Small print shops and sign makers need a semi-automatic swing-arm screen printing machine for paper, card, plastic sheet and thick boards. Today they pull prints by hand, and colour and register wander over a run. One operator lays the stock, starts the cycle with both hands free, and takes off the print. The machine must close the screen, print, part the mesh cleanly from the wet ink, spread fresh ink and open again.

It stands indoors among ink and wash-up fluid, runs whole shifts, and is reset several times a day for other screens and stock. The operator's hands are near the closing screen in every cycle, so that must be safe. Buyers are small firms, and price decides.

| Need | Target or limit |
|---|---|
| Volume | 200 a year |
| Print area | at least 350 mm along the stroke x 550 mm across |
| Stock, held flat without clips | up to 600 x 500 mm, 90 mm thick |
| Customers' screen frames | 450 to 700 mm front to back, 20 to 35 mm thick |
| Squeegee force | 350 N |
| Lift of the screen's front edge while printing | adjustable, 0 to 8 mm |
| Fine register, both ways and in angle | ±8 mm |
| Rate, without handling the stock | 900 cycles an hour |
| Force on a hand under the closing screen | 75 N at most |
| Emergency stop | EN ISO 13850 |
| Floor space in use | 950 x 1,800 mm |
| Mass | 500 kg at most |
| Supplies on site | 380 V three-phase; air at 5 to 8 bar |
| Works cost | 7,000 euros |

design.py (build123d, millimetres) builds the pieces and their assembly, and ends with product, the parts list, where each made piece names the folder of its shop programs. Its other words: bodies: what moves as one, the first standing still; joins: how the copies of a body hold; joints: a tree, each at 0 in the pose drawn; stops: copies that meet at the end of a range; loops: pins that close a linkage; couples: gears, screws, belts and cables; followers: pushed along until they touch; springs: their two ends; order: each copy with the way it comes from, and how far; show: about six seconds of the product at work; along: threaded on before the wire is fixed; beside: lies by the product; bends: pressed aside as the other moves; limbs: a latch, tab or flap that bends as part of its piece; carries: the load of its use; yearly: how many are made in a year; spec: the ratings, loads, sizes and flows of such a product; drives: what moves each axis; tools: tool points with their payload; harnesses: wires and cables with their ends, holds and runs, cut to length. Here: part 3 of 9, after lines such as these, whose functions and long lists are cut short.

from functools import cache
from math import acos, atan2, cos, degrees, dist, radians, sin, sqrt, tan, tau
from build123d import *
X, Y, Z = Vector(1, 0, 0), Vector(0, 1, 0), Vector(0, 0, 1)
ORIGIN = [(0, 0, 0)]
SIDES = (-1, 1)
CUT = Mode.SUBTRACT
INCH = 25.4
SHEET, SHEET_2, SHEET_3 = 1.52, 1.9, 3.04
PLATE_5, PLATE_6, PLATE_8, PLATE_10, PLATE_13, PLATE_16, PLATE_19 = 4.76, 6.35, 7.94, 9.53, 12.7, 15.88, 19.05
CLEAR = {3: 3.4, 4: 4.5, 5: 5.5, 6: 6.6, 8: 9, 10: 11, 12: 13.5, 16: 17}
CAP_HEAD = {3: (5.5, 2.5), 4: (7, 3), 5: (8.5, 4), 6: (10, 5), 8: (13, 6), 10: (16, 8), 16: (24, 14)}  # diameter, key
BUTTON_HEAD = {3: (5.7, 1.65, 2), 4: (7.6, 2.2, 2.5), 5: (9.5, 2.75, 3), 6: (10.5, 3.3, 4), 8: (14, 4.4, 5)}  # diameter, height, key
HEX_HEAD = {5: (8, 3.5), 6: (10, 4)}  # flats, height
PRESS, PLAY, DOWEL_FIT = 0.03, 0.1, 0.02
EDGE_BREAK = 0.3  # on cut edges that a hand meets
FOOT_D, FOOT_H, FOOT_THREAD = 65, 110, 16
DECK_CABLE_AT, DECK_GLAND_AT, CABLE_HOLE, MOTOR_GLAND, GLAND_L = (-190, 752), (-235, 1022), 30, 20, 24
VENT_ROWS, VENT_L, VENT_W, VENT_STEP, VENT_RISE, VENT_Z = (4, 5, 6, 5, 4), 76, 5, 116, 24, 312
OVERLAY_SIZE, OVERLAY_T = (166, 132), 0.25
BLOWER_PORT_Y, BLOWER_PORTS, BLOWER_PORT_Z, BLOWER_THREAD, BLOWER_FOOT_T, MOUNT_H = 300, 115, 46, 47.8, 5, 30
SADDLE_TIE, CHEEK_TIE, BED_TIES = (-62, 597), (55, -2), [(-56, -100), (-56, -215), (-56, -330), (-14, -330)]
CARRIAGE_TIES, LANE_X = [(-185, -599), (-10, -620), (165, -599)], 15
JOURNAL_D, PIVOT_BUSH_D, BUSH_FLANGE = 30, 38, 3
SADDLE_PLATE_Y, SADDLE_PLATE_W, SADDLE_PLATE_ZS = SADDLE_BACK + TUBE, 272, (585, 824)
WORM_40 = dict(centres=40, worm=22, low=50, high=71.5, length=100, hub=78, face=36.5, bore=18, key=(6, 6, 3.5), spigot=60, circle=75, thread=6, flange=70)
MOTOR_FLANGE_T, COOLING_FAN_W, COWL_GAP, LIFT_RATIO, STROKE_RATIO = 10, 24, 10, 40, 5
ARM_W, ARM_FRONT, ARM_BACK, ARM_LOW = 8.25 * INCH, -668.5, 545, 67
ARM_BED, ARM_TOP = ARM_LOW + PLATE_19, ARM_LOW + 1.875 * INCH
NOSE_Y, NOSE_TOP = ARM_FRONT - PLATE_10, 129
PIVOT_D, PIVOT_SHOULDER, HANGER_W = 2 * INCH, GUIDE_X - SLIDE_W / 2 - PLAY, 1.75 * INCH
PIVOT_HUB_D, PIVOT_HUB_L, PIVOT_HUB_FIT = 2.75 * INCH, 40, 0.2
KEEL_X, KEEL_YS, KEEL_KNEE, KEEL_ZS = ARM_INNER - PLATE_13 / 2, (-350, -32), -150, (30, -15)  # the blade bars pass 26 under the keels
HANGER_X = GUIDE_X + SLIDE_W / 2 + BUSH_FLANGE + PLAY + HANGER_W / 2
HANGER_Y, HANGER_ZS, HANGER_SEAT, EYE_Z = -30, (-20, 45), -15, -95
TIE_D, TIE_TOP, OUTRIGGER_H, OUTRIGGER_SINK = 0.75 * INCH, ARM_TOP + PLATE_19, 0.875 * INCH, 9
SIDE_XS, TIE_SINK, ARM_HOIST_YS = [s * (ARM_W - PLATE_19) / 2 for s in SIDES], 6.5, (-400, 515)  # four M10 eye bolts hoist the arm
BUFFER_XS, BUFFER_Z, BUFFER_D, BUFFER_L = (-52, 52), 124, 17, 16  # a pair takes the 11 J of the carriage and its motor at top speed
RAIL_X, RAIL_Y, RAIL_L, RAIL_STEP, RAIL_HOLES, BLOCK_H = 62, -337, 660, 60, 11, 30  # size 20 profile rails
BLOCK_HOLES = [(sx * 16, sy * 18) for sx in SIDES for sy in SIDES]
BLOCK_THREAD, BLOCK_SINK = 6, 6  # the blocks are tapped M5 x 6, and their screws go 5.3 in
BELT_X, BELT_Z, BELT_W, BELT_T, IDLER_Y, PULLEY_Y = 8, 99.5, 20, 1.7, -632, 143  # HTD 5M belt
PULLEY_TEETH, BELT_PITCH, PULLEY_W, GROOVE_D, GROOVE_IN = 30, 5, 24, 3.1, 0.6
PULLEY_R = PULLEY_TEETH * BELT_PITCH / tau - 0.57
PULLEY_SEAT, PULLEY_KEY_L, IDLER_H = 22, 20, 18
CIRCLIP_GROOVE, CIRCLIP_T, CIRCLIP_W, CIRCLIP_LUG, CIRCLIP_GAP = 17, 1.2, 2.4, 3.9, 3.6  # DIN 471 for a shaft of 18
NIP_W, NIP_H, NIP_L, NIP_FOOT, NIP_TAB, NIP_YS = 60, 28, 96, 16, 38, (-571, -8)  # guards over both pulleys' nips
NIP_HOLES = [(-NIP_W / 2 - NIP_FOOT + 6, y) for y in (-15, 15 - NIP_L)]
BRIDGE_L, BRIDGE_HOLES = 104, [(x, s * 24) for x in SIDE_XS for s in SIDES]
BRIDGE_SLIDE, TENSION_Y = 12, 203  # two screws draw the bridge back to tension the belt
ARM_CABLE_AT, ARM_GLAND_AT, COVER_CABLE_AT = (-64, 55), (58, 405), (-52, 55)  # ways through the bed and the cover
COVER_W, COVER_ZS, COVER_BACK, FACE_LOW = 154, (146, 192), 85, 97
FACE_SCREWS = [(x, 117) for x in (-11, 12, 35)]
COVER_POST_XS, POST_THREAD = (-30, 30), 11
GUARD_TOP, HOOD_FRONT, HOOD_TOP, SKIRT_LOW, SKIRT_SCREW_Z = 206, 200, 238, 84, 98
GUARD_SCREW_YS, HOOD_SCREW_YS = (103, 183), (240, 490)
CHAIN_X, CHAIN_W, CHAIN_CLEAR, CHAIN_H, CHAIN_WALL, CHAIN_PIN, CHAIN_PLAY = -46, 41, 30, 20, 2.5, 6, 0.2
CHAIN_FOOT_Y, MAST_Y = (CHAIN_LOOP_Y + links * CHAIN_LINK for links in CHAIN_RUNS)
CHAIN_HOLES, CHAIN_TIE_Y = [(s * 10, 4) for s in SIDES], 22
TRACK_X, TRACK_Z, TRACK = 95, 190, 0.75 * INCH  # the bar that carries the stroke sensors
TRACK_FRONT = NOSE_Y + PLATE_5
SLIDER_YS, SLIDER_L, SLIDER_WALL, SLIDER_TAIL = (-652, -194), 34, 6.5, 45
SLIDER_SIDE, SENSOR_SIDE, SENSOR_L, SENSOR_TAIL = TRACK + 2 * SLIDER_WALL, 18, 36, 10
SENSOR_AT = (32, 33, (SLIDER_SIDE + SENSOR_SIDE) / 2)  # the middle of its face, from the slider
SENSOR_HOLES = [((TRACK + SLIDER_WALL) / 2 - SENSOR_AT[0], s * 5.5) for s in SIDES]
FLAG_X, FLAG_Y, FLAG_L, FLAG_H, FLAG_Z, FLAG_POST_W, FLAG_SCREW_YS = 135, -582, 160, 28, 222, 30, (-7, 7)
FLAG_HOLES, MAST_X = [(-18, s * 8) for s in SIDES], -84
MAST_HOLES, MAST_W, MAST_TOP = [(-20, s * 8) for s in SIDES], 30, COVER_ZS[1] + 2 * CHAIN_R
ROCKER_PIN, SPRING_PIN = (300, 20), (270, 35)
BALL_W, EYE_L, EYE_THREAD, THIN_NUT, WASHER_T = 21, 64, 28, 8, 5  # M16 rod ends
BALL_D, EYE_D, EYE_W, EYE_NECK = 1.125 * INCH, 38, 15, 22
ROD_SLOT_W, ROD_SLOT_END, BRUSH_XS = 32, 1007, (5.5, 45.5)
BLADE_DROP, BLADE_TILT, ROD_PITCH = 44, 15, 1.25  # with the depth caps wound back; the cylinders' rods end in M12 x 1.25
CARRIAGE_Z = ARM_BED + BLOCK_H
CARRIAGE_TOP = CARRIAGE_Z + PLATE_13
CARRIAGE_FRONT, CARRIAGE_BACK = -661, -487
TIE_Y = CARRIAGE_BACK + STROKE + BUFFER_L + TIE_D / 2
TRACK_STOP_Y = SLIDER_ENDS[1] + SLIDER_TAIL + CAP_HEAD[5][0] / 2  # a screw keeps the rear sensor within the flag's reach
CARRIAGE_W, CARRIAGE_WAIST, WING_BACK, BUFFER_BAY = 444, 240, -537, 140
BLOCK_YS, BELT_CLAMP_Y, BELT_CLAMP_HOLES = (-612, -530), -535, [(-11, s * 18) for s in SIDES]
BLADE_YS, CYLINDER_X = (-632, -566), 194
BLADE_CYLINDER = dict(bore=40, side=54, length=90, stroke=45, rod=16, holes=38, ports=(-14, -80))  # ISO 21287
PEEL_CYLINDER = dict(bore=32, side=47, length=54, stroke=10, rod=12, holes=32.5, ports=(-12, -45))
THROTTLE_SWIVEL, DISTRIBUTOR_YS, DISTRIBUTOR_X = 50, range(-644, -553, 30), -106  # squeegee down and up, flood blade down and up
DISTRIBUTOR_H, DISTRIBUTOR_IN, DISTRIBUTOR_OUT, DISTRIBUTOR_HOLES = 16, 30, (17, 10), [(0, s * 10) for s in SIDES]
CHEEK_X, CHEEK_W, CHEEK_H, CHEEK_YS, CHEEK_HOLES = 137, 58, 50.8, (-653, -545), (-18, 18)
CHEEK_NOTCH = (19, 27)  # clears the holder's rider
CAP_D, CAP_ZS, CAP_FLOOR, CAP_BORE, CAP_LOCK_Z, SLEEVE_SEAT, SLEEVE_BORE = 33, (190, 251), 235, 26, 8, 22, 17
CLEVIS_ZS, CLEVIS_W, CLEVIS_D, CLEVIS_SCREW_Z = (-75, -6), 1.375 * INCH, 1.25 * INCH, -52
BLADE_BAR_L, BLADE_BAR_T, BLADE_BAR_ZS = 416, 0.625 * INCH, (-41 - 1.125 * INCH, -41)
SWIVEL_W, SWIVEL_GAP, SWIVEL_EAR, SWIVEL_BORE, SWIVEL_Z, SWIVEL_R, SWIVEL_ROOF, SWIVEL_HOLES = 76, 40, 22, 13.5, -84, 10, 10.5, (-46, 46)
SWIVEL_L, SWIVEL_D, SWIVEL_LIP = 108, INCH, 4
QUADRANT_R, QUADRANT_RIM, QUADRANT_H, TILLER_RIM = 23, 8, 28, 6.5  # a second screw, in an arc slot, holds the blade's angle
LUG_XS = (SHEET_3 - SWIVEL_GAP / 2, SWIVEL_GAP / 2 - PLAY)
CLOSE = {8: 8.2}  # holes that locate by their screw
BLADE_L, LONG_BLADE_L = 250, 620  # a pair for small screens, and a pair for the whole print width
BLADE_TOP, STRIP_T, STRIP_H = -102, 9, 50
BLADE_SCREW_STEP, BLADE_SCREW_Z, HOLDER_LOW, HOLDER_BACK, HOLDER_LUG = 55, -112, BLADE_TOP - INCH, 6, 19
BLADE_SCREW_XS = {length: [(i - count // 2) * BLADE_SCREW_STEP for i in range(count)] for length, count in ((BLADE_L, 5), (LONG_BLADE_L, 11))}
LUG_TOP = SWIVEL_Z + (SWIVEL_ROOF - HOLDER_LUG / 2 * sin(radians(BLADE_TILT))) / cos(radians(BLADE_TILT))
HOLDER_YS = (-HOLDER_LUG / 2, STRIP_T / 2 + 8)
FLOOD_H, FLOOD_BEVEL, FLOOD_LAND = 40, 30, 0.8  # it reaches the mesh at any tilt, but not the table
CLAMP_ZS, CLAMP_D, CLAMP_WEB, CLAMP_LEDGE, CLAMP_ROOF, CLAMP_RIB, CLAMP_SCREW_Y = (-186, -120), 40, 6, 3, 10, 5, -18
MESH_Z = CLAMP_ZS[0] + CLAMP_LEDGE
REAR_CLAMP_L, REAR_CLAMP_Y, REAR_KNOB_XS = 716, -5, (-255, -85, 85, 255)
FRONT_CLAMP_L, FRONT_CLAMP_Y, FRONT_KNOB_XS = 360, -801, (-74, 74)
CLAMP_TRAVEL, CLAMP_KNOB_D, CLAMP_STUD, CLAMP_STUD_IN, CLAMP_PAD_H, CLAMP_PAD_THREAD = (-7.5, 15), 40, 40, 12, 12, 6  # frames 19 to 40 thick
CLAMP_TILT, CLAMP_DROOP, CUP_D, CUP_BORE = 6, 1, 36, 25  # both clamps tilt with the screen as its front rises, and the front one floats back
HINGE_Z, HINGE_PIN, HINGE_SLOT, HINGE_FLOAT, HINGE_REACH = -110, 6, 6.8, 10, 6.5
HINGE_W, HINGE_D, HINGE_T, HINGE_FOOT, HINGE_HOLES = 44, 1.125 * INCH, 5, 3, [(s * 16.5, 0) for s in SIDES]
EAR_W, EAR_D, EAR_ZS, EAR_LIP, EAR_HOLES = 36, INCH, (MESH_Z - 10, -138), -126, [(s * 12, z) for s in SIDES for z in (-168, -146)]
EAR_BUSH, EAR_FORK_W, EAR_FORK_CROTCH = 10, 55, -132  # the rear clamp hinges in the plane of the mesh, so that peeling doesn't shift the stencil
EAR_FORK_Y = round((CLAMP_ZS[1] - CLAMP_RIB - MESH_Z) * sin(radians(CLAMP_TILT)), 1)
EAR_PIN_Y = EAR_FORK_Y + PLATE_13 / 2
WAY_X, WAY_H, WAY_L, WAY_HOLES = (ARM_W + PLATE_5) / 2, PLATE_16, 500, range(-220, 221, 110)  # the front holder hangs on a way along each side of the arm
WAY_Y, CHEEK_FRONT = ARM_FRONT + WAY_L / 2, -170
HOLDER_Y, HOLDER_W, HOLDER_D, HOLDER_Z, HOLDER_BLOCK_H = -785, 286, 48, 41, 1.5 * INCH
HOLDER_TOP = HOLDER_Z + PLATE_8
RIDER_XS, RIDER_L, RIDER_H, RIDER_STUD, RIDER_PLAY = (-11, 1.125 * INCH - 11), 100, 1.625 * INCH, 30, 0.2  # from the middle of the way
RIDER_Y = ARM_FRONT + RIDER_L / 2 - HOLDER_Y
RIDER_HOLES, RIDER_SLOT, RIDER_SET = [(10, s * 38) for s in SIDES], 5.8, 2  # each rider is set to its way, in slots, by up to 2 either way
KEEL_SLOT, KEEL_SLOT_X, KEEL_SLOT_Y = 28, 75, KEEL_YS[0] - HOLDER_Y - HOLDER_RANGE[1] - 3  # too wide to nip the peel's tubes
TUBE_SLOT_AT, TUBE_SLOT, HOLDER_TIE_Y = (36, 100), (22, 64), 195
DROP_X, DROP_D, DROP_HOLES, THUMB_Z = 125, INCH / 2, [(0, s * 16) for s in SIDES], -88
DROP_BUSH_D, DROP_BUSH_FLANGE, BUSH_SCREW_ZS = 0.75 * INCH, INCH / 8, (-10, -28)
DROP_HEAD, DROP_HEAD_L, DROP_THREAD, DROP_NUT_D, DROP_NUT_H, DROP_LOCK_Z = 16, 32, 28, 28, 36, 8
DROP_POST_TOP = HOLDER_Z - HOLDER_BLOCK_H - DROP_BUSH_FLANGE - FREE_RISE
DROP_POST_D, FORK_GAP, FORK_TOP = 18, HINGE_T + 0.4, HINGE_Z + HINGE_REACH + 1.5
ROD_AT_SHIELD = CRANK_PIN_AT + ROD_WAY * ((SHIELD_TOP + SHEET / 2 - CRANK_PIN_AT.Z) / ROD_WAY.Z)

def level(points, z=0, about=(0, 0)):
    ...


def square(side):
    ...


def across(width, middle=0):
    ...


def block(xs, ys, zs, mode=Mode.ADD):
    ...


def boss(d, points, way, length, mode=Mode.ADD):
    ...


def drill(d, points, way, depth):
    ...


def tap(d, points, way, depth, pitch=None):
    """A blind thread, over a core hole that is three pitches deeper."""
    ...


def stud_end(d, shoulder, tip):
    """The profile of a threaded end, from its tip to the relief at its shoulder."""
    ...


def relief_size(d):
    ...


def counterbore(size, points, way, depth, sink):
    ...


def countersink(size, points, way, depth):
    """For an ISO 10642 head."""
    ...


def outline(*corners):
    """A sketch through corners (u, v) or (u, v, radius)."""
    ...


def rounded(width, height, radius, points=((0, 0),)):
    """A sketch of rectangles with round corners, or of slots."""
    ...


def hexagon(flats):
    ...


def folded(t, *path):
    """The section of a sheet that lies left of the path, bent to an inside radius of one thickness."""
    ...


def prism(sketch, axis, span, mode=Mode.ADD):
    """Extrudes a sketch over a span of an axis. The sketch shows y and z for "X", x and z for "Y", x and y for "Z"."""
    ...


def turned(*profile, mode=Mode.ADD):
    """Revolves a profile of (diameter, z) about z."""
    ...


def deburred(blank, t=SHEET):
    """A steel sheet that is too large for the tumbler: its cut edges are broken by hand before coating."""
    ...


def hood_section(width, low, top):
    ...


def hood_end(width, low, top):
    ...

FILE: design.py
@cache
def make_pivot_cheek():
    with BuildPart() as cheek:
        prism(outline((CHEEK_FRONT, ARM_LOW), (CHEEK_FRONT, ARM_LOW - 15), (-24, -39, 30), (30, -39, 30), (130, ARM_LOW - 15), (130, ARM_LOW)), "X", across(PLATE_19))
        drill(PIVOT_D + PIVOT_HUB_FIT, [(-PLATE_19 / 2, 0, 0)], X, PLATE_19)
        tap(4, [(PLATE_19 / 2, *CHEEK_TIE)], -X, 7)
    return cheek.part


@cache
def make_arm_keel():
    """Lapped on the inside of a pivot cheek, it carries the arm's depth forward under the bed."""
    (front, back), (nose, low) = KEEL_YS, KEEL_ZS
    with BuildPart() as keel:
        prism(outline((front, ARM_LOW), (front, nose, 10), (KEEL_KNEE, low, 30), (back, low, 5), (back, ARM_LOW)), "X", across(PLATE_13))
    return keel.part


@cache
def make_pivot_hub():
    """Its two screws set the shaft parallel to the bed before it is welded."""
    bore, (low, top) = PIVOT_D + PIVOT_HUB_FIT, across(PIVOT_HUB_L)
    with BuildPart() as hub:
        turned((bore, low), (PIVOT_HUB_D, low), (PIVOT_HUB_D, top), (bore, top))
        for way in (X, Y):
            drill(8, ORIGIN, way, PIVOT_HUB_D)
    return hub.part


def make_pivot_shaft():
    end = HANGER_X + HANGER_W / 2
    with BuildPart() as shaft:
        boss(JOURNAL_D - PLAY / 2, [(-end, 0, 0)], X, 2 * end)
        chamfer(shaft.edges().filter_by(GeomType.CIRCLE), 1)
        boss(PIVOT_D, [(-PIVOT_SHOULDER, 0, 0)], X, 2 * PIVOT_SHOULDER)
    return shaft.part


def make_tie_bar():
    with BuildPart() as bar:
        block(across(ARM_W), across(TIE_D), (-PLATE_19, 0))
        counterbore(6, [(x, 0) for x in SIDE_XS], -Z, PLATE_19, TIE_SINK)
        drill(6, [(x, 0) for x in COVER_POST_XS], -Z, PLATE_19)
        tap(4, [(x, -TIE_D / 2, BUFFER_Z - TIE_TOP) for x in BUFFER_XS], Y, 10)
    return bar.part


@cache
def make_outrigger():
    """From the hanger's post to the side of the arm."""
    with BuildPart() as bar:
        block((ARM_W / 2 - HANGER_X, 16), across(TIE_D), (-OUTRIGGER_H, 0))
        counterbore(8, ORIGIN, -Z, OUTRIGGER_H, OUTRIGGER_SINK)
    return bar.part


def arm_lug(pin_z, thread, t):
    high = ARM_LOW - pin_z
    with BuildPart() as lug:
        prism(outline((-30, high), (-1.4 * thread, -1.4 * thread, thread), (1.4 * thread, -1.4 * thread, thread), (30, high)), "X", (-t, 0))
        drill(thread, ORIGIN, -X, t)
    return lug.part


def make_rocker_lug():
    return arm_lug(ROCKER_PIN[1], 16, PLATE_19)


def make_spring_lug():
    return arm_lug(SPRING_PIN[1], 10, PLATE_13)


@cache
def make_tension_lug():
    with BuildPart() as lug:
        block(across(PLATE_16), (0, PLATE_10), (0, PLATE_13))
        drill(CLEAR[5], [(0, 0, PLATE_10 / 2)], Y, PLATE_10)
    return lug.part


# Stroke drive


def bridge_slots():
    return rounded(CLEAR[8], CLEAR[8] + BRIDGE_SLIDE, CLEAR[8], BRIDGE_HOLES)


def make_motor_bridge():
    """Slides back on its slots to tension the belt."""
    with BuildPart() as bridge:
        block(across(ARM_W - 1), across(BRIDGE_L), (0, PLATE_10))
        prism(bridge_slots(), "Z", (0, PLATE_10), CUT)
        drill(WORM_40["spigot"] + PLAY, [(BELT_X, 0)], Z, PLATE_10)  # side face of worm box 040
        countersink(6, level(square(WORM_40["circle"] / sqrt(2)), about=(BELT_X, 0)), Z, PLATE_10)
        tap(5, [(x, BRIDGE_L / 2, PLATE_10 / 2) for x, _ in BRIDGE_HOLES[::2]], -Y, 13)
    return bridge.part


def toothed_wheel():
    """Thirty HTD 5M grooves between two flanges."""
    with BuildSketch(mode=Mode.PRIVATE) as teeth:
        Circle(PULLEY_R)
        with PolarLocations(PULLEY_R - GROOVE_IN, PULLEY_TEETH):
            Circle(GROOVE_D / 2, mode=CUT)
    prism(teeth.sketch, "Z", across(PULLEY_W - 3))
    boss(2 * PULLEY_R + 7, [(0, 0, -PULLEY_W / 2), (0, 0, PULLEY_W / 2 - 1.5)], Z, 1.5)


def make_pulley_shaft():
    """From the middle of the gearbox."""
    width, _, depth = WORM_40["key"]
    bore, hub = WORM_40["bore"], WORM_40["hub"] / 2
    belt = BELT_Z - ARM_TOP - PLATE_10 - WORM_40["face"]
    d, seat, low = bore - 0.02, PULLEY_SEAT - 0.02, belt - PULLEY_W / 2
    with BuildPart() as shaft:
        turned((0, low), (seat - 1, low), (seat, low + 0.5), (seat, -hub), (d, -hub), (d, hub),
               (CIRCLIP_GROOVE, hub), (CIRCLIP_GROOVE, hub + CIRCLIP_T + PLAY), (d, hub + CIRCLIP_T + PLAY), (d, hub + 3.5), (d - 1, hub + 4), (0, hub + 4))
        prism(rounded(width, 63, width), "Y", (-bore, depth - bore / 2), CUT)  # keyed shaft 18
        prism(rounded(width, PULLEY_KEY_L, width, [(0, belt)]), "Y", (-seat, depth - PULLEY_SEAT / 2), CUT)  # keyed shaft 22
        block(across(seat), (PULLEY_SEAT / 2 - 1, seat), across(10, belt), CUT)  # the set screw stands in this flat and keeps the pulley on
    return shaft.part


def make_belt_clamp():
    """A comb that drops over the belt and takes ten of its teeth."""
    low, roof = (BELT_Z + s * (BELT_W / 2 + 0.5) - CARRIAGE_Z for s in SIDES)
    with BuildPart() as clamp:
        block((-18, INCH - 18), across(56), (low, 0))
        drill(GROOVE_D, [(-GROOVE_IN, (i - 4.5) * BELT_PITCH, low) for i in range(10)], Z, roof - low + 1)
        block((0, BELT_T), across(56), (low, roof), CUT)
        tap(5, BELT_CLAMP_HOLES, -Z, 15)
    return clamp.part


@cache
def make_nip_guard():
    """From its closed end, where a tab reaches down between the belt's runs."""
    side = NIP_W / 2
    with BuildPart() as guard:
        prism(folded(SHEET, (side, 1), (side, NIP_H), (-side, NIP_H), (-side, SHEET), (-side - NIP_FOOT, SHEET)), "Y", (-NIP_L, -5))
        prism(folded(SHEET, (0, 4), (0, NIP_H), (-10, NIP_H)), "X", across(NIP_TAB))
        drill(CLEAR[4], NIP_HOLES, Z, SHEET)
    return guard.part


# Covers, sensor track and cable mast


def make_arm_cover():
    with BuildPart() as cover:
        prism(hood_section(COVER_W, *COVER_ZS), "Y", (NOSE_Y, COVER_BACK - 0.5))
        drill(CLEAR[6], [(x, TIE_Y, COVER_ZS[1]) for x in COVER_POST_XS], -Z, SHEET)
        drill(CABLE_HOLE, [(*COVER_CABLE_AT, COVER_ZS[1])], -Z, SHEET)
        drill(5.4, level(CHAIN_HOLES, COVER_ZS[1], (CHAIN_X, CHAIN_FOOT_Y)), -Z, SHEET)  # for M4 clinch nuts
    return cover.part


def make_cover_face():
    with BuildPart() as face:
        prism(hood_end(COVER_W, FACE_LOW, COVER_ZS[1]), "Y", (-SHEET, 0))
        drill(CLEAR[6], [(x, 0, z) for x, z in FACE_SCREWS], -Y, SHEET)
    return face.part


@cache
def make_cover_post():
    high = COVER_ZS[1] - SHEET - TIE_TOP
    with BuildPart() as post:
        prism(hexagon(INCH / 2), "Z", (0, high))
        turned(*stud_end(6, 0, -POST_THREAD), (0, 0))
        tap(6, [(0, 0, high)], -Z, 13)
    return post.part


def make_gear_guard():
    with BuildPart() as guard:
        prism(hood_section(ARM_W + 2 * SHEET, SKIRT_LOW, GUARD_TOP), "Y", (COVER_BACK + SHEET_3, HOOD_FRONT + SHEET - 0.5))
        drill(CLEAR[5], [(-ARM_W, y, SKIRT_SCREW_Z) for y in GUARD_SCREW_YS], X, 2 * ARM_W)
    return guard.part


def make_guard_face():
    with BuildPart() as face:
        prism(hood_end(ARM_W + 2 * SHEET, ARM_TOP + 1, GUARD_TOP), "Y", (0, SHEET_3))
        drill(CLEAR[6], [(TRACK_X, 0, TRACK_Z)], Y, SHEET_3)
    return face.part


def motor_hood_blank():
    with BuildPart() as hood:
        prism(hood_section(ARM_W + 2 * SHEET, SKIRT_LOW, HOOD_TOP), "Y", (HOOD_FRONT + SHEET, ARM_BACK + PLATE_6))
        drill(CLEAR[5], [(-ARM_W, y, SKIRT_SCREW_Z) for y in HOOD_SCREW_YS], X, 2 * ARM_W)
        vents = [(y, z) for y in (280, 440) for z in range(135, 220, 14)]  # on the left
        prism(rounded(VENT_L, VENT_W, VENT_W, vents), "X", (-ARM_W, 0), CUT)
    return hood.part


def make_motor_hood():
    return deburred(motor_hood_blank())


def make_hood_face():
    with BuildPart() as face:
        prism(hood_end(ARM_W + 2 * SHEET, GUARD_TOP + 0.5, HOOD_TOP), "Y", (0, SHEET))
    return face.part


def make_track_ear():
    """Stands on the arm's nose, beside the cover."""
    left, right, foot = COVER_W / 2 + 2 - TRACK_X, 12, NOSE_TOP - TRACK_Z
    with BuildPart() as ear:
        prism(outline((left, foot), (right, foot), (right, right, 3), (left, right, 3)), "Y", (-PLATE_5, 0))
        drill(CLEAR[6], ORIGIN, -Y, PLATE_5)
    return ear.part


def make_sensor_track():
    length = COVER_BACK - TRACK_FRONT
    with BuildPart() as track:
        block(across(TRACK), (0, length), across(TRACK))
        tap(6, ORIGIN, Y, 15)
        tap(6, [(0, length, 0)], -Y, 15)
        tap(5, [(0, TRACK_STOP_Y - TRACK_FRONT, TRACK / 2)], -Z, 11)
    return track.part


@cache
def make_sensor_slider():
    with BuildPart() as slider:
        block(across(SLIDER_SIDE), (-SLIDER_L / 2, SLIDER_TAIL), across(SLIDER_SIDE))
        block(across(TRACK + PLAY), (-SLIDER_L, SLIDER_TAIL), across(TRACK + PLAY), CUT)
        drill(6, ORIGIN, Z, SLIDER_SIDE)
        tap(3, level(SENSOR_HOLES, SLIDER_SIDE / 2, SENSOR_AT), -Z, 9)
    return slider.part


def make_flag_post():
    middle = FLAG_Z - CARRIAGE_TOP
    with BuildPart() as post:
        prism(folded(SHEET_3, (-26, 0), (0, 0), (0, middle + FLAG_H / 2)), "Y", across(FLAG_POST_W))
        drill(CLEAR[5], FLAG_HOLES, Z, SHEET_3)
        drill(CLEAR[4], [(0, y, middle) for y in FLAG_SCREW_YS], -X, SHEET_3)
    return post.part


def make_sensor_flag():
    with BuildPart() as flag:
        prism(rounded(FLAG_L, FLAG_H, 2), "X", (-SHEET_3, 0))
        drill(4, [(0, y) for y in FLAG_SCREW_YS], -X, SHEET_3)
    return flag.part


def make_chain_mast():
    top = MAST_TOP - SHEET_3 - CARRIAGE_TOP
    with BuildPart() as mast:
        prism(folded(SHEET_3, (-28, 0), (0, 0), (0, top), (CHAIN_X + CHAIN_W / 2 - MAST_X, top)), "Y", across(MAST_W))
        drill(CLEAR[5], MAST_HOLES, Z, SHEET_3)
        drill(4, level(CHAIN_HOLES, top, (CHAIN_X - MAST_X, 0)), Z, SHEET_3)
    return mast.part


# Carriage and blades


def cylinder_holes():
    return [hole for y in BLADE_YS for s in SIDES for hole in level(square(BLADE_CYLINDER["holes"]), about=(s * CYLINDER_X, y))]


def block_holes():
    return [hole for s in SIDES for y in BLOCK_YS for hole in level(BLOCK_HOLES, about=(s * RAIL_X, y))]


def cheek_holes():
    cheeks = [(s * CHEEK_X + x, y, 0) for s in SIDES for y in CHEEK_YS for x in CHEEK_HOLES]
    return cheeks + level(BELT_CLAMP_HOLES, about=(BELT_X + PULLEY_R, BELT_CLAMP_Y))


def bracket_holes():
    return level(FLAG_HOLES, about=(FLAG_X, FLAG_Y)) + level(MAST_HOLES, about=(MAST_X, MAST_Y))


def make_carriage_plate():
    half = [(BUFFER_BAY / 2, ARM_FRONT + BUFFER_L, 3), (BUFFER_BAY / 2, CARRIAGE_FRONT, 3), (CARRIAGE_W / 2, CARRIAGE_FRONT, 3),
            (CARRIAGE_W / 2, WING_BACK, 3), (CARRIAGE_WAIST / 2, WING_BACK, 12), (CARRIAGE_WAIST / 2, CARRIAGE_BACK, 3)]
    with BuildPart() as plate:
        prism(outline(*half, *((-x, y, r) for x, y, r in reversed(half))), "Z", (-PLATE_13, 0))
        drill(SLEEVE_SEAT, [(s * CYLINDER_X, y) for s in SIDES for y in BLADE_YS], -Z, PLATE_13)
        drill(CLEAR[6], cylinder_holes(), -Z, PLATE_13)
        counterbore(5, block_holes(), -Z, PLATE_13, BLOCK_SINK)  # square block 20 table
        counterbore(5, cheek_holes(), -Z, PLATE_13, 5.5)
        drill(5, bracket_holes(), -Z, PLATE_13)
        drill(4, CARRIAGE_TIES + [hole for y in DISTRIBUTOR_YS for hole in level(DISTRIBUTOR_HOLES, about=(DISTRIBUTOR_X, y))], -Z, PLATE_13)
    return plate.part


@cache
def make_carriage_cheek():
    with BuildPart() as cheek:
        block(across(CHEEK_W), across(PLATE_13), (-CHEEK_H, 0))
        block((-CHEEK_W, CHEEK_NOTCH[0] - CHEEK_W / 2), across(PLATE_13), (-CHEEK_H, CHEEK_NOTCH[1] - CHEEK_H), CUT)
        tap(5, [(x, 0) for x in CHEEK_HOLES], -Z, 15)
    return cheek.part


@cache
def make_stop_sleeve():
    high, seat = CAP_FLOOR - BLADE_DROP - CARRIAGE_TOP, SLEEVE_SEAT + 1.5 * PRESS
    with BuildPart() as sleeve:
        turned((SLEEVE_BORE, -12), (seat - 1, -12), (seat, -11), (seat, 0), (25, 0), (25, high - 0.5), (24, high), (SLEEVE_BORE, high))
    return sleeve.part


@cache
def make_depth_cap():
    """Screws along the cylinder's tail rod and lands on the stop sleeve: it sets the blade's depth."""
    low, top = (z - CAP_FLOOR for z in CAP_ZS)
    with BuildPart() as cap:
        turned((CAP_BORE, low), (CAP_D - 1, low), (CAP_D, low + 0.5), (CAP_D, top - 1), (CAP_D - 2, top), (12, top), (12, 0), (CAP_BORE, 0))
        drill(5, [(0, 0, CAP_LOCK_Z)], -X, CAP_D)  # lock screw
    return cap.part


@cache
def make_blade_clevis():
    with BuildPart() as clevis:
        block(across(CLEVIS_W), across(CLEVIS_D), CLEVIS_ZS)
        chamfer(clevis.edges().group_by(Axis.Z)[-1], 3)
        block(across(CLEVIS_W), across(BLADE_BAR_T + PLAY), (CLEVIS_ZS[0], BLADE_BAR_ZS[1] + 2), CUT)
        tap(12, [(0, 0, CLEVIS_ZS[1])], -Z, 23, ROD_PITCH)
        drill(8, [(0, 0, CLEVIS_SCREW_Z)], Y, CLEVIS_D)
        drill(CLOSE[8], [(0, 0, CLEVIS_SCREW_Z)], -Y, CLEVIS_D)
    return clevis.part


@cache
def make_blade_bar():
    with BuildPart() as bar:
        block(across(BLADE_BAR_L), across(BLADE_BAR_T), BLADE_BAR_ZS)
        drill(CLOSE[8], [(s * CYLINDER_X, -BLADE_BAR_T / 2, CLEVIS_SCREW_Z) for s in SIDES], Y, BLADE_BAR_T)
        tap(6, [(x, 0, BLADE_BAR_ZS[0]) for x in SWIVEL_HOLES], Z, 11)
    return bar.part

@cache
def make_swivel_clamp():
    """Screwed under the blade bar, which its lips embrace."""
    low, roof = SWIVEL_Z - SWIVEL_R, SWIVEL_Z + SWIVEL_ROOF
    with BuildPart() as clamp:
        block(across(SWIVEL_W), across(SWIVEL_EAR), (low, roof))
        block(across(SWIVEL_GAP), across(SWIVEL_EAR), (low, roof), CUT)
        chamfer(clamp.edges().group_by(Axis.Z)[0], 2.5)
        block(across(SWIVEL_L), across(SWIVEL_D), (roof, BLADE_BAR_ZS[0] + SWIVEL_LIP))
        block(across(SWIVEL_L), across(BLADE_BAR_T + PLAY), BLADE_BAR_ZS, CUT)
        drill(CLEAR[6], [(x, 0, roof) for x in SWIVEL_HOLES], Z, SWIVEL_ROOF)
        drill(8, [(0, 0, SWIVEL_Z)], -X, SWIVEL_W)
        drill(SWIVEL_BORE, [(0, 0, SWIVEL_Z)], X, SWIVEL_W)  # the screw's spring washer bears on the holder's lug
    return clamp.part


@cache
def make_swivel_quadrant():
    """From the swivel's axis. Its notch lies round the clamp's edge, so that it can't turn."""
    back, notch, front, half = SWIVEL_EAR / 2, -SWIVEL_D / 2, -QUADRANT_R - QUADRANT_RIM, QUADRANT_H / 2
    corners = (back, -QUADRANT_RIM, 2), (back, SWIVEL_ROOF), (notch, SWIVEL_ROOF), (notch, half + SWIVEL_LIP), (front, half, 6), (front, -half, 6), (notch - 4, -half, 2), (notch - 2, -QUADRANT_RIM, 1)
    with BuildPart() as quadrant:
        with BuildSketch(Plane.YZ):
            add(outline(*corners))
            Circle(CLOSE[8] / 2, mode=CUT)
            with BuildLine(mode=Mode.PRIVATE) as path:
                CenterArc((0, 0), QUADRANT_R, 180 - BLADE_TILT, 2 * BLADE_TILT)
            SlotArc(path.wire(), CLEAR[6], mode=CUT)
        extrude(amount=SHEET_3)
    return quadrant.part


def blade_holder(length):
    """The edges of its lug meet the swivel clamp at each end of the tilt. Its tiller is screwed to the quadrant."""
    face, (front, back), top = STRIP_T / 2, HOLDER_YS, BLADE_TOP + HOLDER_BACK
    with BuildPart() as holder:
        block(across(length), HOLDER_YS, (HOLDER_LOW, top))
        block(across(length), (front, face), (HOLDER_LOW, BLADE_TOP), CUT)
        block(LUG_XS, across(HOLDER_LUG), (top, LUG_TOP))
        block(LUG_XS, (back - 1.625 * INCH, 0), (top, SWIVEL_Z + TILLER_RIM))
        drill(CLOSE[8], [(LUG_XS[0], 0, SWIVEL_Z)], X, SWIVEL_GAP)
        tap(6, [(LUG_XS[0], -QUADRANT_R, SWIVEL_Z)], X, 18)
        drill(5, [(x, face, BLADE_SCREW_Z) for x in BLADE_SCREW_XS[length]], Y, back)
    return holder.part


@cache
def make_blade_holder():
    return blade_holder(BLADE_L)


@cache
def make_long_blade_holder():
    return blade_holder(LONG_BLADE_L)


def blade_strip(length, t, height, hole=CLEAR[5], bevel=0):
    """Lies flat, with its working edge toward -y."""
    with BuildPart() as strip:
        block(across(length), (-height, 0), (0, t))
        drill(hole, [(x, BLADE_SCREW_Z - BLADE_TOP) for x in BLADE_SCREW_XS[length]], Z, t)
        if bevel:
            prism(outline((-height, FLOOD_LAND), ((t - FLOOD_LAND) / tan(radians(bevel)) - height, t), (-height, t)), "X", across(length), CUT)
    return strip.part


def make_squeegee():
    return blade_strip(BLADE_L, STRIP_T, STRIP_H, hole=7)


def make_long_squeegee():
    return blade_strip(LONG_BLADE_L, STRIP_T, STRIP_H, hole=7)


def make_squeegee_strap():
    return blade_strip(BLADE_L, PLATE_5, BLADE_TOP - HOLDER_LOW)


def make_long_squeegee_strap():
    return blade_strip(LONG_BLADE_L, PLATE_5, BLADE_TOP - HOLDER_LOW)


def make_flood_blade():
    return blade_strip(BLADE_L, SHEET_3, FLOOD_H, bevel=FLOOD_BEVEL)


def make_long_flood_blade():
    return blade_strip(LONG_BLADE_L, SHEET_3, FLOOD_H, bevel=FLOOD_BEVEL)


# Screen clamps and what they hang on


def clamp_channel(length, knob_xs):
    """One extrusion for both clamps: the frame lies on its ledge, and the knobs in its raised roof press close to the web."""
    low, top = CLAMP_ZS
    ledge, roof, step = MESH_Z, top - CLAMP_ROOF, top - CLAMP_RIB
    corners = (0, low), (0, step), (-CLAMP_WEB, step), (-CLAMP_WEB, top), (-CLAMP_D, top), (-CLAMP_D, roof), (-CLAMP_WEB, roof), (-CLAMP_WEB, ledge), (-CLAMP_D, ledge), (-CLAMP_D, low)
    prism(outline(*((y, z, 1) for y, z in corners)), "X", across(length))
    drill(8, [(x, CLAMP_SCREW_Y, top) for x in knob_xs], -Z, CLAMP_ROOF)


def make_rear_clamp():
    with BuildPart() as clamp:
        clamp_channel(REAR_CLAMP_L, REAR_KNOB_XS)
        chamfer(clamp.faces().filter_by(Axis.X).edges(), EDGE_BREAK)
        countersink(5, [(s * HANGER_X + x, -CLAMP_WEB, z) for s in SIDES for x, z in EAR_HOLES], Y, CLAMP_WEB)
    return clamp.part


def make_front_clamp():
    with BuildPart() as clamp:
        clamp_channel(FRONT_CLAMP_L, FRONT_KNOB_XS)
        chamfer(clamp.faces().filter_by(Axis.X).edges(), EDGE_BREAK)
        drill(5, [hole for s in SIDES for hole in level(HINGE_HOLES, CLAMP_ZS[1], (s * DROP_X, FRONT_CLAMP_Y - HOLDER_Y))], -Z, CLAMP_ROOF)
    return clamp.part


@cache
def make_hinge_lug():
    """From the front clamp's roof. It hangs by its slot on the pin of a drop post, with room to rock if one end of the clamp is lifted.
    The screen's frame pushes it to the front of the slot as the holder is set, and draws it back as the screen's front rises."""
    pin, front = HINGE_Z - CLAMP_ZS[1], (HINGE_FLOAT - HINGE_D) / 2
    middle = (HINGE_FLOAT / 2, pin + (HINGE_PIN + PLAY - HINGE_SLOT) / 2)
    with BuildPart() as lug:
        block(across(HINGE_W), (front, front + HINGE_D), (0, HINGE_FOOT))
        block(across(HINGE_T), (front, front + HINGE_D), (0, pin + HINGE_REACH))
        prism(rounded(HINGE_PIN + 2 * PLAY + HINGE_FLOAT, HINGE_SLOT, HINGE_PIN / 2, [middle]), "X", across(HINGE_T), CUT)
        drill(CLEAR[5], HINGE_HOLES, Z, HINGE_FOOT)
    return lug.part


@cache
def make_clamp_pad():
    with BuildPart() as pad:
        turned((0, 0), (13, 0), (14, -0.5), (14, 5 - CLAMP_PAD_H), (22, 3 - CLAMP_PAD_H), (22, -CLAMP_PAD_H), (0, -CLAMP_PAD_H))
        tap(8, ORIGIN, -Z, CLAMP_PAD_THREAD)
    return pad.part


@cache
def make_clamp_ear():
    """The moving leaf of a rear hinge. Its lip meets the fork, and holds the empty clamp up."""
    lip = round(EAR_FORK_Y + PLATE_13 + (EAR_LIP - MESH_Z) * sin(radians(CLAMP_DROOP)), 1)
    with BuildPart() as ear:
        block(across(EAR_W), (0, EAR_D), EAR_ZS)
        block(across(EAR_W), (lip, EAR_D), (EAR_ZS[1], EAR_LIP))
        drill(EAR_BUSH, [(-EAR_W / 2, EAR_PIN_Y, MESH_Z)], X, EAR_W)
        tap(5, [(x, 0, z) for x, z in EAR_HOLES], Y, 12)
    return ear.part


@cache
def make_hanger_fork():
    """The fixed leaf of a rear hinge. The clamp's web meets its face at the end of the tilt."""
    side, gap, low = EAR_FORK_W / 2, (EAR_W + PLAY) / 2, EAR_ZS[0]
    half = [(gap, EAR_FORK_CROTCH, 5), (gap, low, 1), (side, low, 2), (side, EAR_LIP, 10), (14, EYE_Z + 18, 12)]
    with BuildPart() as fork:
        prism(outline(*half, *((-x, z, r) for x, z, r in reversed(half))), "Y", across(PLATE_13))
        drill(16, [(0, -PLATE_13 / 2, EYE_Z)], Y, PLATE_13)
        drill(HINGE_PIN - DOWEL_FIT, [(-side, 0, MESH_Z)], X, EAR_FORK_W)
    return fork.part


@cache
def make_eye_spacer():
    """From the face of the hanger's eye. The eye bolt draws its rim against that face, so that the fork stands rigid."""
    back, cup = REAR_CLAMP_Y + EAR_FORK_Y - HANGER_Y - EYE_W / 2, (BALL_W - EYE_W) / 2 + PLAY
    with BuildPart() as spacer:
        turned((16.5, cup), (CUP_BORE, cup), (CUP_BORE, 0), (CUP_D, 0), (CUP_D, back), (16.5, back))
    return spacer.part


@cache
def make_hanger_block():
    (front, back), (low, top) = across(74, 18), HANGER_ZS
    with BuildPart() as hanger:
        prism(outline((front, HANGER_SEAT, 4), (17, HANGER_SEAT, 12), (26, low, 4), (back, low, 4), (back, top, 4), (front, top, 4)), "X", across(HANGER_W))
        drill(JOURNAL_D, [(-HANGER_W / 2, -HANGER_Y, 0)], X, HANGER_W)
        drill(8, [(0, -HANGER_Y, 0)], Y, JOURNAL_D)
        Hole(16.5 / 2)
    return hanger.part


@cache
def make_hanger_post():
    with BuildPart() as post:
        boss(1.25 * INCH, ORIGIN, Z, ARM_TOP - OUTRIGGER_H - HANGER_ZS[1])
        tap(16, ORIGIN, Z, 28)
        Hole(8 / 2)
    return post.part


@cache
def make_holder_way():
    with BuildPart() as way:
        block(across(PLATE_5), across(WAY_L), across(WAY_H))
        countersink(5, [(PLATE_5 / 2, y) for y in WAY_HOLES], -X, PLATE_5)
    return way.part


def rider_holes():
    return [(s * (WAY_X + x), RIDER_Y + y) for s in SIDES for x, y in RIDER_HOLES]


def holder_holes():
    return [hole for s in SIDES for hole in level(DROP_HOLES, about=(s * DROP_X, 0))]


def make_holder_beam():
    """A plate that slides out from under the arm, forked round the keels. The peel cylinder's tubes come down through its slot."""
    front, back = -HOLDER_D / 2, RIDER_Y + RIDER_L / 2
    with BuildPart() as beam:
        prism(rounded(HOLDER_W, back - front, 2, [(0, (front + back) / 2)]), "Z", (-PLATE_8, 0))
        prism(rounded(*TUBE_SLOT, TUBE_SLOT[0], [TUBE_SLOT_AT]), "Z", (-PLATE_8, 0), CUT)
        prism(rounded(KEEL_SLOT, 2 * (back - KEEL_SLOT_Y), 3, [(s * KEEL_SLOT_X, back) for s in SIDES]), "Z", (-PLATE_8, 0), CUT)
        prism(rounded(RIDER_SLOT + 2 * RIDER_SET, RIDER_SLOT, RIDER_SLOT, rider_holes()), "Z", (-PLATE_8, 0), CUT)
        drill(CLEAR[12], [(x, 0) for x in (-DROP_X, 0, DROP_X)], -Z, PLATE_8)
        drill(CLEAR[10], [(s * WAY_X, RIDER_Y) for s in SIDES], -Z, PLATE_8)
        countersink(5, holder_holes(), -Z, PLATE_8)
        countersink(6, square(PEEL_CYLINDER["holes"]), -Z, PLATE_8)
    return beam.part


@cache
def make_holder_rider():
    """Hooks over a way; a thumb screw under the way locks it."""
    low = ARM_LOW - HOLDER_TOP
    with BuildPart() as rider:
        block(RIDER_XS, across(RIDER_L), (0, RIDER_H))
        block((RIDER_XS[0], PLATE_5 / 2 + RIDER_PLAY), across(RIDER_L), (low - RIDER_PLAY, low + WAY_H), CUT)
        block((RIDER_XS[0], 2 * RIDER_PLAY - PLATE_5 / 2), across(RIDER_L), (low, RIDER_H), CUT)
        tap(5, RIDER_HOLES, Z, 14)
        drill(6, ORIGIN, Z, low - RIDER_PLAY)
    return rider.part


@cache
def make_drop_guide():
    with BuildPart() as guide:
        block(across(1.25 * INCH), across(1.75 * INCH), (-HOLDER_BLOCK_H, 0))
        drill(DROP_BUSH_D, ORIGIN, -Z, HOLDER_BLOCK_H)
        tap(5, DROP_HOLES, -Z, 14)
        drill(5, [(0, 0, z) for z in BUSH_SCREW_ZS], X, INCH)
    return guide.part


def make_peel_yoke():
    with BuildPart() as yoke:
        prism(rounded(HOLDER_W, 36, 2), "Z", (-PLATE_6, 0))
        drill(CLEAR[DROP_HEAD], [(s * DROP_X, 0) for s in SIDES], -Z, PLATE_6)
        countersink(6, ORIGIN, -Z, PLATE_6)
    return yoke.part


@cache
def make_drop_rod():
    """Its threaded head rests on the holder beam, and passes freely through the yoke."""
    low = THUMB_Z - 10 - HOLDER_TOP
    with BuildPart() as rod:
        turned((0, DROP_HEAD_L), (relief_size(DROP_HEAD), DROP_HEAD_L), (DROP_HEAD, DROP_HEAD_L - 1.5), (DROP_HEAD, 0), (DROP_D, 0), (DROP_D, low + 1), (DROP_D - 2, low), (0, low))
    return rod.part


@cache
def make_drop_nut():
    """The yoke lifts the screen by it. Each turn up its rod takes 2 off the peel, from 10 to none."""
    with BuildPart() as nut:
        boss(DROP_NUT_D, ORIGIN, Z, DROP_NUT_H)
        chamfer(nut.edges().filter_by(GeomType.CIRCLE), 1)
        drill(DROP_HEAD, ORIGIN, Z, DROP_NUT_H)
        drill(5, [(0, 0, DROP_LOCK_Z)], Y, DROP_NUT_D)  # lock screw
    return nut.part


@cache
def make_drop_post():
    """From the hinge's axis. Its fork meets the foot of the lug at each end of the front clamp's tilt."""
    d, high, thumb, fork, tilt = DROP_POST_D, DROP_POST_TOP - HINGE_Z, THUMB_Z - HINGE_Z, FORK_TOP - HINGE_Z, radians(CLAMP_TILT)
    low = round(CLAMP_ZS[1] + HINGE_FOOT - HINGE_Z + d / 2 * sin(tilt), 1)
    with BuildPart() as post:
        turned((0, low), (d, low), (d, thumb - 10), (25, thumb - 10), (25, thumb + 10), (d, thumb + 10), (d, high - 0.5), (d - 1, high), (0, high))
        drill(DROP_D + PLAY, [(0, 0, high)], -Z, high - fork + 1)
        block(across(FORK_GAP), across(d), (low, fork), CUT)
        drill(HINGE_PIN - DOWEL_FIT, [(-d / 2, 0, 0)], X, d)
        drill(6, [(0, 0, thumb)], -Y, 13)
    return post.part


# Standard parts


def shank(d, length):
    turned((0, 0), (d, 0), (d, 0.5 - length), (d - 1, -length), (0, -length))


@cache
def make_cap_screw(d, length):
    head, key = CAP_HEAD[d]
    with BuildPart() as screw:
        shank(d, length)
        turned((0, 0), (head, 0), (head, 0.9 * d), (head - 0.2 * d, d), (0, d))
        prism(hexagon(key), "Z", (0.45 * d, d), CUT)
    return screw.part


@cache
def make_button_screw(d, length):
    head, high, key = BUTTON_HEAD[d]
    with BuildPart() as screw:
        shank(d, length)
        turned((0, 0), (head, 0), (head, 0.2 * high), (0.85 * head, 0.6 * high), (0.5 * head, high), (0, high))
        prism(hexagon(key), "Z", (0.3 * high, high), CUT)
    return screw.part


@cache
def make_sunk_screw(d, length):
    with BuildPart() as screw:
        shank(d, length)
        turned((0, 0), (2.24 * d, 0), (d, -0.62 * d), (0, -0.62 * d))
        prism(hexagon(BUTTON_HEAD[d][2]), "Z", (-0.4 * d, 0), CUT)
    return screw.part


@cache
def make_hex_bolt(d, length):
    flats, high = HEX_HEAD[d]
    with BuildPart() as bolt:
        shank(d, length)
        prism(hexagon(flats), "Z", (0, high))
    return bolt.part


@cache
def make_set_screw(d, length):
    with BuildPart() as screw:
        shank(d, length)
        prism(hexagon(d / 2), "Z", (-d / 2, 0), CUT)
    return screw.part


@cache
def make_nut(d, flats, high):
    with BuildPart() as nut:
        prism(hexagon(flats), "Z", (0, high))
        Hole(d / 2)
    return nut.part


@cache
def make_pin(d, length):
    with BuildPart() as pin:
        boss(d, ORIGIN, Z, length)
    return pin.part


@cache
def make_stud(d, length):
    with BuildPart() as stud:
        shank(d, length)
    return stud.part


@cache
def make_sleeve(bore, outside, length):
    with BuildPart() as sleeve:
        turned((bore, 0), (outside, 0), (outside, length), (bore, length))
    return sleeve.part


@cache
def make_flanged_bush(bore, outside, length, flange, flange_t):
    with BuildPart() as bush:
        turned((bore, -length), (outside, -length), (outside, 0), (flange, 0), (flange, flange_t), (bore, flange_t))
    return bush.part


@cache
def make_key(width, height, length):
    with BuildPart() as key:
        prism(rounded(length, width, width), "Z", (0, height))
    return key.part


def make_circlip():
    """Its ring is off centre, and thins toward the lugs."""
    r = CIRCLIP_GROOVE / 2
    with BuildPart() as ring:
        with BuildSketch():
            with Locations((0, 0.2 * CIRCLIP_W)):
                Circle(r + 0.8 * CIRCLIP_W)
            Rectangle(CIRCLIP_GAP + 2 * CIRCLIP_LUG, CIRCLIP_GROOVE, align=(Align.CENTER, Align.MAX))
            Circle(r + CIRCLIP_LUG, mode=Mode.INTERSECT)
            Circle(r, mode=CUT)
            Rectangle(CIRCLIP_GAP, CIRCLIP_GROOVE, align=(Align.CENTER, Align.MAX), mode=CUT)
            with PolarLocations(r + CIRCLIP_LUG / 2, 2, 249, 42, endpoint=True):
                Circle(1, mode=CUT)  # for the pliers
        extrude(amount=CIRCLIP_T)
    return ring.part


@cache
def make_rod_end():
    with BuildPart() as body:
        boss(EYE_D, [(0, -EYE_W / 2, 0)], Y, EYE_W)
        fillet(body.edges().filter_by(GeomType.CIRCLE), 2)
        boss(EYE_NECK, [(0, 0, -EYE_L)], Z, EYE_L - (BALL_D + EYE_D) / 4)
        prism(hexagon(EYE_NECK), "Z", (-EYE_L, THIN_NUT - EYE_L))
        drill(16, [(0, 0, -EYE_L)], Z, EYE_THREAD)
        for s in SIDES:
            drill(EYE_D + 4, [(0, s * EYE_W / 2, 0)], Y * s, EYE_NECK)  # the eye's faces run out on the neck
            drill(BALL_D + 3, [(0, s * EYE_W / 2, 0)], Y * -s, 0.75)  # the race lies below the eye's faces
        Sphere(BALL_D / 2 + 0.03, mode=CUT)
    return body.part


@cache
def make_rod_end_ball():
    with BuildPart() as ball:
        Sphere(BALL_D / 2)
        Box(BALL_D, BALL_W, BALL_D, mode=Mode.INTERSECT)
        drill(16, [(0, -BALL_W / 2, 0)], Y, BALL_W)
    return ball.part


@cache
def make_foot():
    with BuildPart() as foot:
        turned((0, 0), (FOOT_D, 0), (FOOT_D, 6, 3), (24, 15, 8), (FOOT_THREAD, 28), (FOOT_THREAD, FOOT_H), (0, FOOT_H))
    return foot.part


def star_grip(d):
    high = 0.45 * d
    turned((0, 0), (0.38 * d, 0), (0.42 * d, 0.3 * high), (0.7 * d, 0.6 * high), (d, 0.65 * high), (d, high, 2), (0, high))
    with PolarLocations(0.58 * d, 7):
        Hole(0.14 * d)


@cache
def make_star_knob(d, thread, stud):
    with BuildPart() as knob:
        star_grip(d)
        shank(thread, stud)
    return knob.part


@cache
def make_clamp_knob():
    with BuildPart() as knob:
        star_grip(CLAMP_KNOB_D)
        drill(8, ORIGIN, Z, CLAMP_STUD_IN)
    return knob.part


@cache
def make_thumb_screw(stud):
    with BuildPart() as screw:
        turned((0, 0), (12, 0), (12, 10), (24, 10), (24, 15), (0, 15))
        shank(6, stud)
    return screw.part


@cache
def make_lock_lever():
    with BuildPart() as lever:
        turned((0, 0), (18, 0), (18, 18), (23, 18), (23, 44, 3), (0, 44))
        prism(outline((0, 30), (-78, 50, 3), (-78, 58, 3), (0, 43)), "X", across(13))
        shank(10, 20)
    return lever.part


@cache
def make_buffer():
    with BuildPart() as buffer:
        turned((0, 0), (BUFFER_D, 0), (BUFFER_D - 2, BUFFER_L), (0, BUFFER_L))
        shank(4, 8)
    return buffer.part


@cache
def make_rubber_mount():
    with BuildPart() as mount:
        boss(40, ORIGIN, Z, MOUNT_H)
        shank(10, 4.5)
        drill(10, [(0, 0, MOUNT_H)], -Z, 12)
    return mount.part


@cache
def make_weld_stud():
    with BuildPart() as stud:
        turned((0, 0), (7.5, 0), (7.5, 1), (6, 1), (6, 19.4), (4.8, 20), (0, 20))
    return stud.part


@cache
def make_grease_nipple():
    with BuildPart() as nipple:
        shank(6, 5.5)
        prism(hexagon(7), "Z", (0, 3))
        turned((0, 3), (6, 3), (4.9, 4.4), (4.9, 5.8), (6.5, 6.8), (6.5, 7.9), (3.2, 10.5), (0, 10.5))
        drill(2.5, [(0, 0, 3)], -Z, 9)
    return nipple.part


@cache
def make_grommet(hole, bore, t):
    """For a panel from z = 0 to t. Its tapered lip goes through the hole first."""
    rim, lip = hole + 6, hole + 2
    with BuildPart() as grommet:
        turned((bore, -3), (hole - 1, -3), (lip, 0), (hole, 0), (hole, t), (rim, t), (rim, t + 2, 1), (bore, t + 2))
    return grommet.part


@cache
def make_hand_sign():
    with BuildPart() as sign:
        prism(rounded(60, 30, 2), "Z", (0, OVERLAY_T))
    return sign.part


@cache
def make_brush_strip():
    """From the connecting rod, which parts its bristles."""
    with BuildPart() as strip:
        block(BRUSH_XS, [y - ROD_AT_SHIELD.Y for y in (SADDLE_PLATE_Y + PLATE_13, ROD_SLOT_END)], across(SHEET))
        Hole(ROD_SLOT_W / 2 - 2)
    return strip.part


# Bought drives and guides. A gearbox has its output along z and its worm along y, toward the motor.


def motor_place(box):
    """The motor's flange, with its z toward the gearbox."""
    return Location((-box["centres"], box["flange"], 0), (90, 0, 0))


def motor_glands(motor):
    """The mouths of the glands on the terminal box."""
    return [(motor["box"] - 22, y, -144) for y in motor["glands"]]


def worm_wheel(centres, worm_d, z=0):
    """A throated rim close round the worm."""
    with Locations((0, 0, z)):
        Cylinder(centres - 0.4 * worm_d, 0.7 * worm_d)
        Torus(centres, worm_d / 2 + PLAY, mode=CUT)


def wheel_room(centres, worm_d, z=0):
    with Locations((0, 0, z)):
        Cylinder(centres - 0.4 * worm_d + 0.5, 0.7 * worm_d + PLAY, mode=CUT)


def make_gearbox(box, motor):
    worm, holes = (-box["centres"], box["flange"], 0), square(box["circle"] / sqrt(2))
    with BuildPart() as case:
        prism(rounded(box["low"] + box["high"], box["length"], 12, [((box["low"] - box["high"]) / 2, 0)]), "Z", across(box["face"] + 6))
        Cylinder(box["circle"] / 2 - 4, 2 * box["face"])
        Cylinder(box["spigot"] / 2, box["hub"] - 1)
        boss(2.2 * box["thread"], level(holes, -box["face"]), Z, 2 * box["face"])
        boss(motor["flange"], [worm], -Y, MOTOR_FLANGE_T)
        boss(2 * motor["shaft"] + 4, [worm], -Y, box["flange"])
        drill(motor["spigot"], [worm], -Y, 4)
        drill(box["worm"] + 0.2, [worm], -Y, box["flange"] + 40.1)
        drill(CLEAR[6], [(worm[0] + x, worm[1], z) for x, z in square(motor["circle"] / sqrt(2))], -Y, MOTOR_FLANGE_T)
        for s in SIDES:
            drill(box["thread"], level(holes, s * box["face"]), Z * -s, 14)
        Hole(0.8 * box["bore"] + 0.1)
        wheel_room(box["centres"], box["worm"])
    return case.part


def make_gearbox_hub(box):
    width, height, depth = box["key"]
    with BuildPart() as hub:
        Cylinder(0.8 * box["bore"], box["hub"])
        worm_wheel(box["centres"], box["worm"])
        Hole(box["bore"] / 2)
        block(across(width), (depth - height - 0.3 - box["bore"] / 2, 0), across(box["hub"]), CUT)
    return hub.part


def make_gearbox_worm(box, motor):
    with BuildPart() as worm:
        boss(box["worm"], [(0, 0, 5)], Z, box["flange"] + 35)
        drill(motor["shaft"], ORIGIN, Z, motor["reach"])
        block(across(motor["key"]), (0, (motor["shaft"] + motor["key"]) / 2), (0, motor["reach"]), CUT)
    return worm.part


def rotor(d, shaft, core, end):
    """Shaft, core and cooling fan of a motor of diameter d that reaches from z = 0 to end."""
    way = Z if end > 0 else -Z
    boss(shaft, ORIGIN, way, abs(end) - COWL_GAP)
    boss(d / 2, [(0, 0, min(core))], Z, max(core) - min(core))
    with Locations(Z * end - way * (COWL_GAP + COOLING_FAN_W / 2)), PolarLocations(0, 3):
        Box(0.8 * d, 2, COOLING_FAN_W)


def rotor_room(d, shaft, core, end):
    """The stator's bore, and the cowl's hollow behind its grille."""
    way = Z if end > 0 else -Z
    drill(shaft + 2 * PLAY, [way * -COWL_GAP], way, abs(end))
    drill(d / 2 + 0.8, [(0, 0, min(core) - PLAY)], Z, max(core) - min(core) + 2 * PLAY)
    drill(d - 16, [Z * end - way * 3], -way, COOLING_FAN_W + 2 * COWL_GAP)
    with Locations((0, 0, end)), GridLocations(12, 0, 7, 1):
        Box(6, 0.55 * d, COWL_GAP, mode=CUT)


def make_motor(motor):
    d, length = motor["body"], motor["length"]
    cowl = -1.05 * d
    with BuildPart() as case:
        turned((0, 3), (motor["spigot"], 3), (motor["spigot"], 0), (motor["flange"], 0), (motor["flange"], -14), (d - 20, -26), (d - 20, cowl), (d, cowl), (d, -length, 14), (0, -length))
        with BuildSketch(Plane.XY.offset(cowl)):
            with PolarLocations(d / 2 - 7, 24):
                Rectangle(13, 3)
        extrude(amount=-cowl - 30)
        prism(rounded(84, 84, 8, [(0, -80)]), "X", (d / 2 - 30, motor["box"]))
        boss(19, motor_glands(motor), Z, 22)
        drill(6, square(motor["circle"] / sqrt(2)), -Z, 13)
        rotor_room(d, motor["shaft"], motor["core"], -length)
    return case.part


def make_motor_shaft(motor):
    with BuildPart() as shaft:
        rotor(motor["body"], motor["shaft"], motor["core"], -motor["length"])
        boss(motor["shaft"], ORIGIN, Z, motor["reach"])
        block(across(motor["key"]), (0, (motor["shaft"] + motor["key"]) / 2 - 0.5), (7, motor["reach"] - 3))
    return shaft.part
